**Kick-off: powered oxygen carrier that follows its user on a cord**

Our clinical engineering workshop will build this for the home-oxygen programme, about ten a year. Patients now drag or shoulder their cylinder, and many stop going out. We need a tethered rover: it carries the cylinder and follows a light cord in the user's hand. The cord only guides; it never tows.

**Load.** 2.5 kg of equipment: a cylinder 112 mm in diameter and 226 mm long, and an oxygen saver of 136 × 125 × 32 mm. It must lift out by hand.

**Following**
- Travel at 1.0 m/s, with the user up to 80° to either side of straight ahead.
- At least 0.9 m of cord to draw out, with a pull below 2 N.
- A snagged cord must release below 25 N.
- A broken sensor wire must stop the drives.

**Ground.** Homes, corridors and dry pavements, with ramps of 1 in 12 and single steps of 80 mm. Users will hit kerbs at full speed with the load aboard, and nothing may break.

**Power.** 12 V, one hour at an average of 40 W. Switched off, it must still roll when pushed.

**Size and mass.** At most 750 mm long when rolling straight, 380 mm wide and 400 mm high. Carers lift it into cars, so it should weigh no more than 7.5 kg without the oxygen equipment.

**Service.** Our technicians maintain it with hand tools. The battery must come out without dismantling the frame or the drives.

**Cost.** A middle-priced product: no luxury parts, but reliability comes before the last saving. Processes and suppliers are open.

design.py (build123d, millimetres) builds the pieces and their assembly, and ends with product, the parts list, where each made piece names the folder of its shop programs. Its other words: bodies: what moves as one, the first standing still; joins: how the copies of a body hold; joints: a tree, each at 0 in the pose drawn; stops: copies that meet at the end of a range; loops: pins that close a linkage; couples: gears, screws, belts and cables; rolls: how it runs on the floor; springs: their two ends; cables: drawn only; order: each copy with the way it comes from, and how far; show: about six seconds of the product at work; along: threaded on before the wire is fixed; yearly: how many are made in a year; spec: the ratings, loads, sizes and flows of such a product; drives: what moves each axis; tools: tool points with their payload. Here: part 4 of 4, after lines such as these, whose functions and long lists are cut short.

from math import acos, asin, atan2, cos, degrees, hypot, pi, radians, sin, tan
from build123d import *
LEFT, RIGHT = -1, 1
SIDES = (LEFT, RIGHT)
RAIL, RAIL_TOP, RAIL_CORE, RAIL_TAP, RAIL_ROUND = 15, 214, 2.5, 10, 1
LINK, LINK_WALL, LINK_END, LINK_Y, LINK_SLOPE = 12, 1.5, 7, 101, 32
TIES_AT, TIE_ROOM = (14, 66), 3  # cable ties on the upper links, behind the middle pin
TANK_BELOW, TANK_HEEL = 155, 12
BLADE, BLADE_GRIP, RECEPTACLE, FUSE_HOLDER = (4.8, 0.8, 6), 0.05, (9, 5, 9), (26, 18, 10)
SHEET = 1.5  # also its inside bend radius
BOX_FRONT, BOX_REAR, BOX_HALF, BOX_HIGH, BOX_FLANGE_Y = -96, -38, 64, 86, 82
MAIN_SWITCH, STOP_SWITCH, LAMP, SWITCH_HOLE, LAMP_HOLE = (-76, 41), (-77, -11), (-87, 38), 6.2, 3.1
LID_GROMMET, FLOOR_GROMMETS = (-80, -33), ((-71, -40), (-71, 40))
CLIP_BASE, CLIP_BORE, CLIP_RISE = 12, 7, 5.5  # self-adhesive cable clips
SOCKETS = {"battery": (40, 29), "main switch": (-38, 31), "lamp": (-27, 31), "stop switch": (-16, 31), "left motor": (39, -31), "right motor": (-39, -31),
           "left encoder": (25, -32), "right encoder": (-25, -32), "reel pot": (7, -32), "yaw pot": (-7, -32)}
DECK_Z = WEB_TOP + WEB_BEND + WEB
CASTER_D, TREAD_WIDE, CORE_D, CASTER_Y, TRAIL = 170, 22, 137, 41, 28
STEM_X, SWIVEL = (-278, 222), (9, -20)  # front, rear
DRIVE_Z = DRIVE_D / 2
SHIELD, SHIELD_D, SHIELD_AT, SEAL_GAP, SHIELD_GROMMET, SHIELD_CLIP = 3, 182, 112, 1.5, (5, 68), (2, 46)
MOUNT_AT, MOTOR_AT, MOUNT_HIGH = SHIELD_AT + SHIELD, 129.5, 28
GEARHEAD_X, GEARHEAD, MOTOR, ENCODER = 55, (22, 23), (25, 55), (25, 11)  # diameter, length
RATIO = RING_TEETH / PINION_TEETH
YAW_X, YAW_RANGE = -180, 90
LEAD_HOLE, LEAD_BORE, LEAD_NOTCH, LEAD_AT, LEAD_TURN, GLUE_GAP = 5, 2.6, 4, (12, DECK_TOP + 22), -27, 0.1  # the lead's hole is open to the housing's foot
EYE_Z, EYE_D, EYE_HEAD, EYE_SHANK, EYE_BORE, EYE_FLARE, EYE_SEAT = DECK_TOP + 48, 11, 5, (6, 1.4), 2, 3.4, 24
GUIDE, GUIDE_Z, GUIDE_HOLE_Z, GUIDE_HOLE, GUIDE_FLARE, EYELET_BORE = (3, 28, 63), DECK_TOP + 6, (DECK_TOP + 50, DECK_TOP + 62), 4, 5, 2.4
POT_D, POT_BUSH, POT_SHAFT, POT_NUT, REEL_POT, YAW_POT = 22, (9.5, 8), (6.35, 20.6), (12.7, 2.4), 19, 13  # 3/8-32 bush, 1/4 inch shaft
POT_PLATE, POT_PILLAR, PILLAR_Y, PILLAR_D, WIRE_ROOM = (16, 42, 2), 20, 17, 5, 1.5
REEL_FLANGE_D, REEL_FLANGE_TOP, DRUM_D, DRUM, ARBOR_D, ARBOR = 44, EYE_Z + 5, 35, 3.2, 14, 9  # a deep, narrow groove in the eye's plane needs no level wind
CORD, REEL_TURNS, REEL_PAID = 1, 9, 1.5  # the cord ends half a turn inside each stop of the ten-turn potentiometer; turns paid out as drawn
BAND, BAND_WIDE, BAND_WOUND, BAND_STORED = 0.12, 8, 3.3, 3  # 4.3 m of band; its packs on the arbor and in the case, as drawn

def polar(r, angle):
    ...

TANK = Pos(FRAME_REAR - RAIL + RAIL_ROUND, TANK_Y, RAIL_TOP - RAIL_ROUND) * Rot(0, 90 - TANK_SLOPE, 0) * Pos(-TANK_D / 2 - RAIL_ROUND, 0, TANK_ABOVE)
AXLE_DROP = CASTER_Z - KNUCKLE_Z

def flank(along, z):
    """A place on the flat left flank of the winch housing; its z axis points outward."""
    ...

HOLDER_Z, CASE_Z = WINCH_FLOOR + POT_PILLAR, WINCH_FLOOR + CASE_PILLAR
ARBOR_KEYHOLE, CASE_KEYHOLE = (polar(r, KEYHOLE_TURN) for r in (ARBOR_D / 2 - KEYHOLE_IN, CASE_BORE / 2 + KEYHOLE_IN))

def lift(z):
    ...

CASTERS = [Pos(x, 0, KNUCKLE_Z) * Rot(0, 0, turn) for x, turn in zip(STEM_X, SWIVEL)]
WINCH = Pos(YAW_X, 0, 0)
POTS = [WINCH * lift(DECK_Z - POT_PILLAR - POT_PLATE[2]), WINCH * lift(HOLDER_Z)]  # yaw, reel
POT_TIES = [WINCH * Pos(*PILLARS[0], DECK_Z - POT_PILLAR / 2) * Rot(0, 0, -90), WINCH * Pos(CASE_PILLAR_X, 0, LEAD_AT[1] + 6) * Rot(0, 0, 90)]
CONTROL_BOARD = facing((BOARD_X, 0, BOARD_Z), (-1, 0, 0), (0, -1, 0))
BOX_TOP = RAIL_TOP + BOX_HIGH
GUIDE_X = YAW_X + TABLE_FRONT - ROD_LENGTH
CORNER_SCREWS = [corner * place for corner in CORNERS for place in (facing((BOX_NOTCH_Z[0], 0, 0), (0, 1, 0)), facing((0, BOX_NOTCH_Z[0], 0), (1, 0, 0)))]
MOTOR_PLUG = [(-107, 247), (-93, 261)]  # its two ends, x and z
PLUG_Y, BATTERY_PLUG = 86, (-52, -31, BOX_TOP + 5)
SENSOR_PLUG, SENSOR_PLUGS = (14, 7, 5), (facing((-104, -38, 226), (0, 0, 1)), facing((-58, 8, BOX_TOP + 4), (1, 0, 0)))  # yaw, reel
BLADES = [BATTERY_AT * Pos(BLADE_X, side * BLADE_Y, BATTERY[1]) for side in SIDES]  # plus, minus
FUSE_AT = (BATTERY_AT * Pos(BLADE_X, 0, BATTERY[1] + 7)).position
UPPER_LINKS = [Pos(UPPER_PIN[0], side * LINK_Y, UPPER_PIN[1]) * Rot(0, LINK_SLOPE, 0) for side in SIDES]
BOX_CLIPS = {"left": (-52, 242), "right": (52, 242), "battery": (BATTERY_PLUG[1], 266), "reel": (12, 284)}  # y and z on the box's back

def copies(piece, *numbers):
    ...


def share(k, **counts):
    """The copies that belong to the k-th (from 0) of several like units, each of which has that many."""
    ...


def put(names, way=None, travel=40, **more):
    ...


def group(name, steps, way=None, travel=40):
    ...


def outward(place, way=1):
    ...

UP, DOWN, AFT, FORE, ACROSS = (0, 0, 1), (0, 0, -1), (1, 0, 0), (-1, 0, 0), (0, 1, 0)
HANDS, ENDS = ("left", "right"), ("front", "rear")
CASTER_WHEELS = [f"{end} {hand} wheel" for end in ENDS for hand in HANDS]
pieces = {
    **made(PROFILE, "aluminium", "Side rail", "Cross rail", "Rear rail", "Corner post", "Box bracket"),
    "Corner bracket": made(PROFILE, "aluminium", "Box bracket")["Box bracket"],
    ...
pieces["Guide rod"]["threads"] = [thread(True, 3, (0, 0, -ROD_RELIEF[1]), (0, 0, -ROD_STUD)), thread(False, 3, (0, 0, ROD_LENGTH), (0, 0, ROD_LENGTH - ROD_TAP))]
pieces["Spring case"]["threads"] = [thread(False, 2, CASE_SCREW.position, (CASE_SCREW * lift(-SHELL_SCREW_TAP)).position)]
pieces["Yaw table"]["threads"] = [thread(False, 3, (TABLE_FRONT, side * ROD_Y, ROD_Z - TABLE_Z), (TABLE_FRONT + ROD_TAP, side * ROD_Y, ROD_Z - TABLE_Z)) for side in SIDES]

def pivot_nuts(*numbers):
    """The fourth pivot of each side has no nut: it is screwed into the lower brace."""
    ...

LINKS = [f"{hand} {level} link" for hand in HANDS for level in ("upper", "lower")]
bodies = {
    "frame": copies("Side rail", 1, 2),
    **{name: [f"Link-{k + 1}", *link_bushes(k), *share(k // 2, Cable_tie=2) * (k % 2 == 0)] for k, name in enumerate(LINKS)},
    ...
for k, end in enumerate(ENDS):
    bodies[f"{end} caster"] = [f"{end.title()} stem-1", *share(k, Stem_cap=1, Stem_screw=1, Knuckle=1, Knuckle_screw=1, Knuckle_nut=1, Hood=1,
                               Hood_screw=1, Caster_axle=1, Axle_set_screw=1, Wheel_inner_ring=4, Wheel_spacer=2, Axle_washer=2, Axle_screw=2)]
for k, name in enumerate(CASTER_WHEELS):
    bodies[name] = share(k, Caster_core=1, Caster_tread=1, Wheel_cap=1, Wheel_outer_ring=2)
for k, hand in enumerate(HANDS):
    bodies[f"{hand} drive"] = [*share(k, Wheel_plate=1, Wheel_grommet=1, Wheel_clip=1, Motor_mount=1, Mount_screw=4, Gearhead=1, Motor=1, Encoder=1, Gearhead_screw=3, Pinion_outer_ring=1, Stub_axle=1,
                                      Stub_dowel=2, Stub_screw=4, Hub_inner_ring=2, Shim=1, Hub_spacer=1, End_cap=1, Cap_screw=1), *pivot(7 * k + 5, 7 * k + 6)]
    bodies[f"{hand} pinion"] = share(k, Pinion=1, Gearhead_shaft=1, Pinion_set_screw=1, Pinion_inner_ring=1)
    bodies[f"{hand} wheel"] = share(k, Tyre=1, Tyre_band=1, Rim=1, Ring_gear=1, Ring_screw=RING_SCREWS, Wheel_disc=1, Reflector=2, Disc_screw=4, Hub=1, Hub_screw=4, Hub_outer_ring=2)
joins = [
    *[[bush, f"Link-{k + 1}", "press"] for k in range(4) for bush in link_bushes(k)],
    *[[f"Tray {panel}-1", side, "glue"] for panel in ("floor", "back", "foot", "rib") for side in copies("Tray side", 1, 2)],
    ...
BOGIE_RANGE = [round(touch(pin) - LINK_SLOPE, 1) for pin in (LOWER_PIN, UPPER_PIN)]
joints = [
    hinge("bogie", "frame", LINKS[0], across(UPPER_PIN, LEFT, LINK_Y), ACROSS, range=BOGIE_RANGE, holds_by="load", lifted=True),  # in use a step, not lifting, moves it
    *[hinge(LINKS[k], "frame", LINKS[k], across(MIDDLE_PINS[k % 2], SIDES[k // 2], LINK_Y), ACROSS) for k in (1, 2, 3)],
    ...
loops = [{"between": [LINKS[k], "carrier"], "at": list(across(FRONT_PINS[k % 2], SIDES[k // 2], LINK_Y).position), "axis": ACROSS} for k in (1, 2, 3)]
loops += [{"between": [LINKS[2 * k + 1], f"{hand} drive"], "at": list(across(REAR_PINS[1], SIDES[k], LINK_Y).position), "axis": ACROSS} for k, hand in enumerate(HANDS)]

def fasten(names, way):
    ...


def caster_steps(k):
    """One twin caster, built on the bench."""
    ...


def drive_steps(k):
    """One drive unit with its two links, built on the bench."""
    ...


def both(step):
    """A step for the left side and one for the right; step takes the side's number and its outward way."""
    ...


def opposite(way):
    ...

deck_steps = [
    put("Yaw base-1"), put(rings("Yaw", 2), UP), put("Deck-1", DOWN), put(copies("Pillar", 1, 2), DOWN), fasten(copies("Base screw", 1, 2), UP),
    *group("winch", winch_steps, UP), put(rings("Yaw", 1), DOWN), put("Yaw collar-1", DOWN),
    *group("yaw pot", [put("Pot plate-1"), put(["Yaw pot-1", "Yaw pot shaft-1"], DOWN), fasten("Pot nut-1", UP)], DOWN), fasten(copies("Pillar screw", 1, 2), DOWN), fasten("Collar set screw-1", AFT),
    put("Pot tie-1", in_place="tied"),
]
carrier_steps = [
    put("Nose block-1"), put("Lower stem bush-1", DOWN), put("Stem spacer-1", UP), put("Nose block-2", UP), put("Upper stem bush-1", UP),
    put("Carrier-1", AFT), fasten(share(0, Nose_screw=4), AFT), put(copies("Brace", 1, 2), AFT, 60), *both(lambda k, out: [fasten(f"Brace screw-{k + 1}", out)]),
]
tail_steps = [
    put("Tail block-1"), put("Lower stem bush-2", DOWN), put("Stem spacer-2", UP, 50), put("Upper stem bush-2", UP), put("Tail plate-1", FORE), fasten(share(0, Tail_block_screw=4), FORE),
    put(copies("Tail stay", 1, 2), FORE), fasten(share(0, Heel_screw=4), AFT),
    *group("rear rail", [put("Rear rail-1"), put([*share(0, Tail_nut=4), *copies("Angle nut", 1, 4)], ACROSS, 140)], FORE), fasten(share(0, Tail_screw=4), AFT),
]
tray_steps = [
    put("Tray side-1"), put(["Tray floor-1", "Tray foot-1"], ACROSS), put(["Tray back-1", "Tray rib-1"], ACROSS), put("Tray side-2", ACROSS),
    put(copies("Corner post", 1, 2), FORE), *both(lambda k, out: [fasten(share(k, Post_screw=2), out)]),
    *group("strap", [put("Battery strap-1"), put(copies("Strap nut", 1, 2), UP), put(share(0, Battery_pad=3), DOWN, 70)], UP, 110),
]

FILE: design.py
# The battery goes in, and comes out, by the front wall
battery_steps = [
    *group("battery", [put("Battery-1"), put(copies("Receptacle", 1, 2), opposite(ACROSS), 10)], FORE, 75), fasten(copies("Strap screw", 1, 2), DOWN), put("Fuse holder-1", FORE),
    put("Tray front-1", path=[[-12, 0, 0], [0, 0, -30], [-60, 0, 0]]), fasten(share(0, Wall_screw=4), FORE),
]
# The box is wired and closed before the wheels go on; each lead leaves it with a plug
box_steps = [
    put("Box chassis-1"), *both(lambda k, out: [put(share(k, Box_nut=2), opposite(out), 10)]), put(share(0, Floor_nut=2), UP, 10), put(share(0, Standoff=4), AFT),
    put("Box grommet-1", UP), put(copies("Box grommet", 2, 3), DOWN), put(share(0, Box_clip=4), AFT), put("Control board-1", FORE, 60), fasten(share(0, Board_screw=4), FORE),
    put(["Main switch-1", "Stop switch-1", "Lamp-1"], DOWN, 25), fasten(copies("Switch nut", 1, 2), UP), put("Box cover-1", UP, 90), *both(lambda k, out: [fasten(share(k, Box_screw=2), out)]),
]
order = [
    put("Side rail-1"), *group("front rail", [put("Cross rail-1"), put(copies("Gusset nut", 2, 4), ACROSS, 140)], ACROSS),
    put("Cross rail-2", ACROSS), put("Side rail-2", ACROSS),
    put([*share(0, Side_nut=12, Top_nut=2, Stay_nut=4), *copies("Gusset nut", 1, 3), *copies("Angle nut", 2, 3)], AFT, 300), put(copies("Gusset", 1, 2), UP), fasten(share(0, Gusset_screw=4), UP),
    *both(lambda k, out: [put(f"Pivot bracket-{k + 1}", out), fasten(share(k, Corner_screw=2, Bracket_screw=2), out), put(f"Link pin-{7 * k + 7}", out), put(f"Buffer-{k + 1}", out),
                          put(f"Pivot washer-{7 * k + 7}", out), fasten(f"Pivot screw-{7 * k + 7}", out), fasten(pivot_nuts(7 * k + 7), opposite(out))]),
    *group("tail", tail_steps, AFT, 70), fasten(copies("End screw", 1, 2), AFT), fasten(share(0, Stay_screw=4), DOWN), put(copies("Corner bracket", 1, 2), UP),
    *[fasten(f"Angle screw-{k + 1}", outward(place)) for k, place in enumerate(CORNER_SCREWS)],
    put(copies("Box bracket", 1, 2), UP), fasten(copies("Foot screw", 1, 2), UP), *group("control box", box_steps, UP, 60), fasten(copies("Floor screw", 1, 2), DOWN),
    fasten(copies("Flange screw", 1, 2), FORE), put(copies("Flange nut", 1, 2), AFT, 10),
    *group("tray", tray_steps, DOWN, 130), put("Payload strap-1", UP), *both(lambda k, out: [put(share(k, Side_washer=4), out), fasten(share(k, Side_screw=4), out)]),
    *group("rear caster", caster_steps(1), DOWN, 60), put("Stem cap-2", UP), fasten("Stem screw-2", UP),
    *both(lambda k, out: [put(copies("Link pin", 7 * k + 1, 7 * k + 2), out), *group(f"{HANDS[k]} drive", drive_steps(k), out), put(copies("Pivot washer", 7 * k + 1, 7 * k + 2), out),
                          fasten(copies("Pivot screw", 7 * k + 1, 7 * k + 2), out), put(pivot_nuts(7 * k + 1), path=[[0, -12 * SIDES[k], 0], [0, 0, 60]]),
                          put(pivot_nuts(7 * k + 2), path=[[0, -12 * SIDES[k], 0], [-60, 0, 0]])]),
    *battery_steps, *group("carrier", carrier_steps, FORE, 100),
    *both(lambda k, out: [put(copies("Pivot washer", 7 * k + 3, 7 * k + 4), out), fasten(copies("Pivot screw", 7 * k + 3, 7 * k + 4), out), fasten(pivot_nuts(7 * k + 3), opposite(out))]),
    *group("front caster", caster_steps(0), DOWN, 60), put("Stem cap-1", UP), fasten("Stem screw-1", UP),
    *group("deck", deck_steps, UP, 60), fasten(share(0, Deck_screw=4), UP),
    put(share(0, Battery_plug=1, Motor_plug=2, Sensor_plug=2), UP, 30), put(share(0, Cable_tie=4), in_place="tied"),
    put("Oxygen cylinder-1", outward(TANK), 200), put("Oxygen saver-1", outward(TANK), 250),
]


def lead(d, finish, *legs):
    """A cable through legs of (body, point, point, ...); at each point it runs from the one before to the one after."""
    stops = [(body, Vector(p)) for body, *points in legs for p in points]
    runs = [(b[1] - a[1]).normalized() for a, b in zip(stops, stops[1:])]
    ways = [(a + b).normalized() for a, b in zip([runs[0], *runs], [*runs, runs[-1]])]
    return {"d": d, "finish": finish, "through": [[body, list(p), list(way)] for (body, p), way in zip(stops, ways)]}

def socket(name, across_by=0):
    """The way into a socket of the control board: a point in front of it, then its mouth."""
    x, y = SOCKETS[name]
    return [(CONTROL_BOARD * Pos(x + across_by, y, z)).position for z in (22, 11)]


def shifted(points, by):
    return [Vector(p) + Vector(by) for p in points]


def through_floor(side, dx=0, dy=0):
    """From behind the box, under it and up through a grommet in its floor."""
    x, y = FLOOR_GROMMETS[side > 0]
    return shifted([(-46, y, 203), (x + 8, y, 200), (x, y, RAIL_TOP - 4), (x, y, RAIL_TOP + 5)], (dx, dy, 0))


CLIP_X = BOX_REAR + CLIP_RISE


def drive_leads(k):
    """Motor and encoder wires of one side: board, clip, plug beside the box, ties on the upper link, a slack bow, wheel plate, clip, motor."""
    side, hand, (gx, gz), (cx, cz), (clip_y, clip_z) = SIDES[k], HANDS[k], SHIELD_GROMMET, SHIELD_CLIP, BOX_CLIPS["right"]
    (low_x, low_z), (top_x, top_z), tail, clip_at = *MOTOR_PLUG, GEARHEAD_X - GEARHEAD[1] - MOTOR[1], MOUNT_AT + CLIP_RISE
    leads = []
    for d, finish, name, pole, off in ((1.6, "red plastic", "motor", -2, (-1.4, 0, 1.4)), (1.6, "black plastic", "motor", 2, (1.4, 0, -1.4)), (2.4, "#602020 plastic", "encoder", 0, (0, 2 * side, 0))):
        flat, mirror = (off[0], off[1] * 0.9, off[2] - 1.8 * (name == "encoder")), lambda points: [(x, side * y, z) for x, y, z in points]
        arch = mirror([(top_x, PLUG_Y, top_z), (top_x + 4, PLUG_Y, top_z + 4), (-72, PLUG_Y, 269), (-50, PLUG_Y + 1, 260), (-33, PLUG_Y + 1, 250), (-28, 74, clip_z + 2),
                       (CLIP_X, clip_y + 6, clip_z), (CLIP_X, clip_y - 5, clip_z), (CLIP_X, 39, 230), (CLIP_X, 39, 212)])
        leads.append(lead(d, finish, ("frame", *shifted(arch, off), *through_floor(side, off[0] * 1.2, off[1]), *socket(f"{hand} {name}", pole))))
        loop = mirror([(low_x, PLUG_Y, low_z), (low_x - 4, PLUG_Y, low_z - 4), (-108, 90, 235)])
        along = [(UPPER_LINKS[k] * Pos(x, off[0] * 1.6, LINK / 2 + TIE_ROOM / 2)).position for x in (TIES_AT[0] - 6, TIES_AT[0] + 4, TIES_AT[1] - 4, TIES_AT[1] + 4)]
        bow = mirror([(-24, 99, 196), (-14, 98, 211), (gx - 4, 98, DRIVE_Z + gz + 14), (gx, 101, DRIVE_Z + gz + 2)])
        inside = mirror([(gx, SHIELD_AT - 3, DRIVE_Z + gz), (gx, MOUNT_AT + 2, DRIVE_Z + gz), (gx - 1, clip_at + 3, DRIVE_Z + gz - 7), (cx, clip_at, DRIVE_Z + cz + 6), (cx, clip_at, DRIVE_Z + cz - 5), (-6, 126, DRIVE_Z + 33)])
        end = mirror([(-34, 130, DRIVE_Z + 27), (-48, 130, DRIVE_Z + 14), (tail - ENCODER[1] - 8, MOTOR_AT, DRIVE_Z + 1), (tail - ENCODER[1], MOTOR_AT, DRIVE_Z)] if name == "encoder"
                     else [(tail + 5, MOTOR_AT, DRIVE_Z + 28), (tail + 2, MOTOR_AT, DRIVE_Z + 20), (tail + 2, MOTOR_AT, DRIVE_Z + MOTOR[0] / 2)])
        leads.append(lead(d, finish, ("frame", *shifted(loop, off)), (LINKS[2 * k], *along), (f"{hand} drive", *shifted(bow + inside, flat), *shifted(end, (off[0] * (name == "motor"), 0, 0)))))
    return leads


def battery_leads(side, finish):
    """Receptacle, in the red lead the fuse, clip, plug on the lid, grommet, board."""
    (x, y, z), (gx, gy), clip_z, off = BATTERY_PLUG, LID_GROMMET, BOX_CLIPS["battery"][1], (0, 1.5 * side, 0)
    receptacle, fuse_end = (BLADES[side > 0] * Pos(0, RECEPTACLE[1] / 2, 7)).position, Vector(0, 0, FUSE_HOLDER[0] / 2)
    start = [FUSE_AT + fuse_end, FUSE_AT + fuse_end + Vector(3, -2, 9), (-76, -63, 179)] if side == LEFT else [receptacle, receptacle + Vector(4, -1, 7), (-76, -60, 190)]
    rise = shifted([(-52, -60, 191), (-36, -46, 195), (CLIP_X + 2, y - 1, 205), (CLIP_X, y, clip_z - 30), (CLIP_X, y, clip_z + 8), (-29, y, 294), (x + 17, y, z), (x + 10, y, z)], off)
    down = shifted([(x - 10, y, z), (x - 17, y, z + 4), (gx + 3, gy, BOX_TOP + 10), (gx, gy, BOX_TOP + 3), (gx, gy, BOX_TOP - 6), (gx + 1, gy - 2, BOX_TOP - 17)], off)
    to_fuse = [lead(2.4, finish, ("frame", receptacle, FUSE_AT - fuse_end))] * (side == LEFT)
    return [*to_fuse, lead(2.4, finish, ("frame", *start, *rise)), lead(2.4, finish, ("frame", *down, *socket("battery", 2 * side)))]


def lid_leads(name, at, below, spread):
    """The two wires of a switch or lamp in the lid."""
    return [lead(1.2, finish, ("frame", (at[0] + way * spread, at[1], BOX_TOP - below), (at[0] + way * spread, at[1], BOX_TOP - below - 9), *socket(name, 1.25 * way)[1:]))
            for way, finish in ((-1, "red plastic"), (1, "black plastic"))]


def on_winch(r, turn, z):
    return (WINCH * Pos(*polar(r, turn), z)).position


def pot_leads(n, finish):
    """Wire n (-1, 0, 1) of each potentiometer: lug, a tie on a pillar, a slack arch or sag for the yaw's and the bogie's whole ranges, plug, board."""
    aside, (clip_y, clip_z), (yaw_plug, reel_plug) = (0, n * 1.1, 0), BOX_CLIPS["reel"], SENSOR_PLUGS
    ends = lambda plug, way: [(plug * lift(way * (SENSOR_PLUG[0] / 2 + more))).position for more in (0, 4)]
    tied = lambda tie, way: [(tie * Pos(n * 1.1, PILLAR_D / cos(radians(30)) / 2 + WIRE_ROOM / 2, way * z)).position for z in (-2, 2)]
    lug = (POTS[1] * Rot(0, 0, LEAD_TURN) * Pos(POT_D / 2 + 3.5, 3 * n, -REEL_POT / 2)).position
    out = [(WINCH * flank(*LEAD_AT) * Pos(*polar(0.65, 120 * n), z)).position for z in (-4, 2)] + shifted([(-145, -30, LEAD_AT[1] + 5)], aside)
    over = [(-140, -47, 330), (-132, -54, 351), (-110, -36, 353), (-88, -4, 320), *ends(reel_plug, -1)[::-1]]
    down = [*ends(reel_plug, 1), (-35, 10, 301), (CLIP_X, clip_y, clip_z + 7), (CLIP_X, clip_y, clip_z - 8), (-30, 26, 220)]
    reel = [lead(1, finish, ("winch", lug, lug + Vector(3, 0, 3), on_winch(20, -6, HOLDER_Z - 2) + Vector(aside), *tied(POT_TIES[1], -1), *out), ("frame", *shifted(over, aside))),
            lead(1, finish, ("frame", *shifted(down, aside), *through_floor(RIGHT, n * 1.1, -2), *socket("reel pot", 2.5 * n)))]
    lug = (POTS[0] * Pos(POT_D / 2 + 3.5, 3 * n, -YAW_POT / 2)).position
    up = [lug, lug + Vector(4, -4, 1), *shifted([(YAW_X + 11, -16, DECK_Z - 21)], aside), *tied(POT_TIES[0], 1), *shifted([(YAW_X + 9, -18, DECK_Z - 4), (YAW_X + 20, -20, DECK_Z - 7)], aside)]
    sag = [(-140, -24, 258), (-122, -31, 250), *ends(yaw_plug, 1)[::-1]]
    under = [*ends(yaw_plug, -1), (-101, -39, 199), (-88, -40, 194), (-74, -39, 200)]
    yaw = [lead(1, "red plastic", ("carrier", *up), ("frame", *shifted(sag, aside))),
           lead(1, "red plastic", ("frame", *shifted(under, aside), *through_floor(LEFT, n * 1.1, 2)[2:], *socket("yaw pot", 2.5 * n)))]
    return reel + yaw


GUIDE_EYE = Vector(GUIDE_X - GUIDE[0], 0, GUIDE_HOLE_Z[0])
TETHER_WAY = Vector(-cos(radians(30)), 0, sin(radians(30)))
TETHER_END = GUIDE_EYE + TETHER_WAY * REEL_PAID * pi * (DRUM_D + 5 * CORD)
# The reel pays out 1.1 m in three layers, whose lengths the processor knows; 0.4 m more lies between the end stop and the hand loop. That length and the turns on the drum are left out
BREAKAWAY = [TETHER_END + TETHER_WAY * along for along in (16, 34)]  # a magnetic clasp that parts at 20 N, before a pull can load the winch or drag the cart
HAND_LOOP = [BREAKAWAY[1] + TETHER_WAY * along + Vector(0, aside, 0) for along, aside in ((0, 0), (25, 14), (50, 16), (62, 0), (50, -16), (25, -14), (0, 0))]

# Rails:   12 V battery, with a 10 A fuse at its plus terminal; it is charged through the battery plug on the lid.
#          12 V motor rail, 7.2 A peak, through relay K1; the main switch, the stop switch and the processor each drop K1. D4 returns braking current to the battery when K1 is open.
#          12 V control rail, 0.2 A, through the 0.5 A fuse F1 and the main switch: relay coil, low-side drivers, regulator.
#          5 V, 0.1 A, from regulator U1: processor, current limiters, encoders, potentiometers, lamp.
# Motors:  left on MOSFET bridge Q2 to Q5, drivers U3 and U5, socket J2; right on Q6 to Q9, U4 and U6, J3; red and black 0.5 mm2 wires through the motor plug.
#          Each leg of a bridge has its own shunt and comparator (U7, U8), which shuts all four gates (U9, U10) and so chops the current at 3.6 A, driving or braking, without the processor.
#          No holding brakes: at a stop the low sides short the motors under that limit; switched off, the cart can be pushed.
# Sensors: encoders on J4 and J5, by a four-core cable beside the motor wires; reel potentiometer on J6 and yaw potentiometer on J7, three wires each through a sensor plug.
#          End resistors keep a sound potentiometer between 0.4 and 4.6 V; any broken or earthed wire reads outside this, and the processor drops K1.
#          It also drops K1 when either signal wire of a powered motor's encoder carries no pulse for 0.2 s.
# Lid:     main switch SW1, stop switch SW2 and lamp D3, two wires each.
cables = [
    lead(CORD, "#3c8cd2 plastic", ("winch", on_winch(DRUM_D / 2 + 2.5 * CORD, 155, EYE_Z), on_winch(EYE_SEAT - 2, 180, EYE_Z), on_winch(EYE_SEAT + EYE_HEAD, 180, EYE_Z), GUIDE_EYE + Vector(12, 0, -0.5),
                                  GUIDE_EYE, GUIDE_EYE + TETHER_WAY * 12, TETHER_END, BREAKAWAY[0])),
    lead(6, "#3c8cd2 plastic", ("winch", TETHER_END, TETHER_END + TETHER_WAY * 12)),  # crimped end stop
    lead(7, "#3c8cd2 plastic", ("winch", *BREAKAWAY)),
    lead(CORD, "#3c8cd2 plastic", ("winch", *HAND_LOOP)),
    *battery_leads(LEFT, "red plastic"), *battery_leads(RIGHT, "black plastic"), *drive_leads(0), *drive_leads(1),
    *lid_leads("main switch", MAIN_SWITCH, SHEET + 14, 4), *lid_leads("stop switch", STOP_SWITCH, SHEET + 14, 4), *lid_leads("lamp", LAMP, SHEET + 1, 1),
    *pot_leads(-1, "orange plastic"), *pot_leads(0, "white plastic"), *pot_leads(1, "yellow plastic"),
]

# 28 mN m rated and 58 mN m at the bridge's 3.6 A limit, through 70.4:1 at 80 per cent; the processor caps the speed at 1.0 m/s, which the motors still reach at 10 V
RATED_TORQUE, PEAK_TORQUE, WHEEL_SPEED = 1.6, 3.3, 458
KNOCK = 650

product = {
    "name": "Tether-guided oxygen carrier",
    "yearly": 10,
    "pieces": pieces,
    "bodies": bodies,
    "joins": joins,
    "joints": joints,
    "loops": loops,
    "stops": [{"joint": "bogie", "at": at, "between": [link, "Buffer-1"]} for at, link in zip(BOGIE_RANGE, ("Link-2", "Link-1"))]
             + [{"joint": "winch yaw", "at": way * YAW_RANGE, "between": ["Stop pin-1", "Yaw base-1"]} for way in (-1, 1)],
    "couples": [{"follows": f"{hand} pinion", "drive": f"{hand} wheel", "ratio": side * RATIO, "between": [f"Pinion-{k + 1}", f"Ring gear-{k + 1}"]} for k, (hand, side) in enumerate(zip(HANDS, SIDES))],
    "springs": [{"copy": "Spring-1", **{end: [body, [YAW_X + x, y, CASE_Z + BAND_WIDE / 2]] for end, body, (x, y) in (("from", "winch", CASE_KEYHOLE), ("to", "reel", ARBOR_KEYHOLE))}}],
    "drives": [{"joint": f"{hand} wheel", "by": [f"Gearhead-{k + 1}", f"Gearhead shaft-{k + 1}"], "rated": RATED_TORQUE, "peak": PEAK_TORQUE, "speed": WHEEL_SPEED, "brake": False} for k, hand in enumerate(HANDS)],
    "tools": [{"on": "Tray foot-1", "at": list((TANK * lift(-TANK_BELOW / 3)).position), "payload_kg": 2.5}],
    "rolls": {"along": FORE, "wheels": [[f"{hand} wheel", f"Tyre band-{k + 1}"] for k, hand in enumerate(HANDS)] + [[name, f"Caster tread-{k + 1}"] for k, name in enumerate(CASTER_WHEELS)]},
    "cables": cables,
    "order": order,
    "show": [{"move": {"reel": 1440, "winch yaw": 50}, "seconds": 1},
             {"move": {"roll": 300, "winch yaw": -50, "front swivel": -30, "rear swivel": 40}, "seconds": 1.5},
             {"move": {"roll": 600, "winch yaw": 0, "reel": 720, "front swivel": -SWIVEL[0], "rear swivel": -SWIVEL[1]}, "seconds": 1.5},
             {"move": {"bogie": 20}, "seconds": 1},
             {"move": {"bogie": 0, "reel": 0}, "seconds": 1}],
    # The knock is that of the loaded cart meeting a kerb at 1 m/s, on treads and a frame that give about 40 N/mm
    "spec": {"size": [670, 330, 350], "grams": 7500, "volts": 12, "watts": 40, "run_hours": 1,
             "loads": [{"joint": f"{hand} wheel", "newton_metres": PEAK_TORQUE} for hand in HANDS]
                      + [{"on": f"Caster axle-{k + 1}", "newtons": KNOCK, "way": AFT, "at": list((CASTERS[k] * Pos(TRAIL, 0, AXLE_DROP)).position)} for k in (0, 1)]},
}
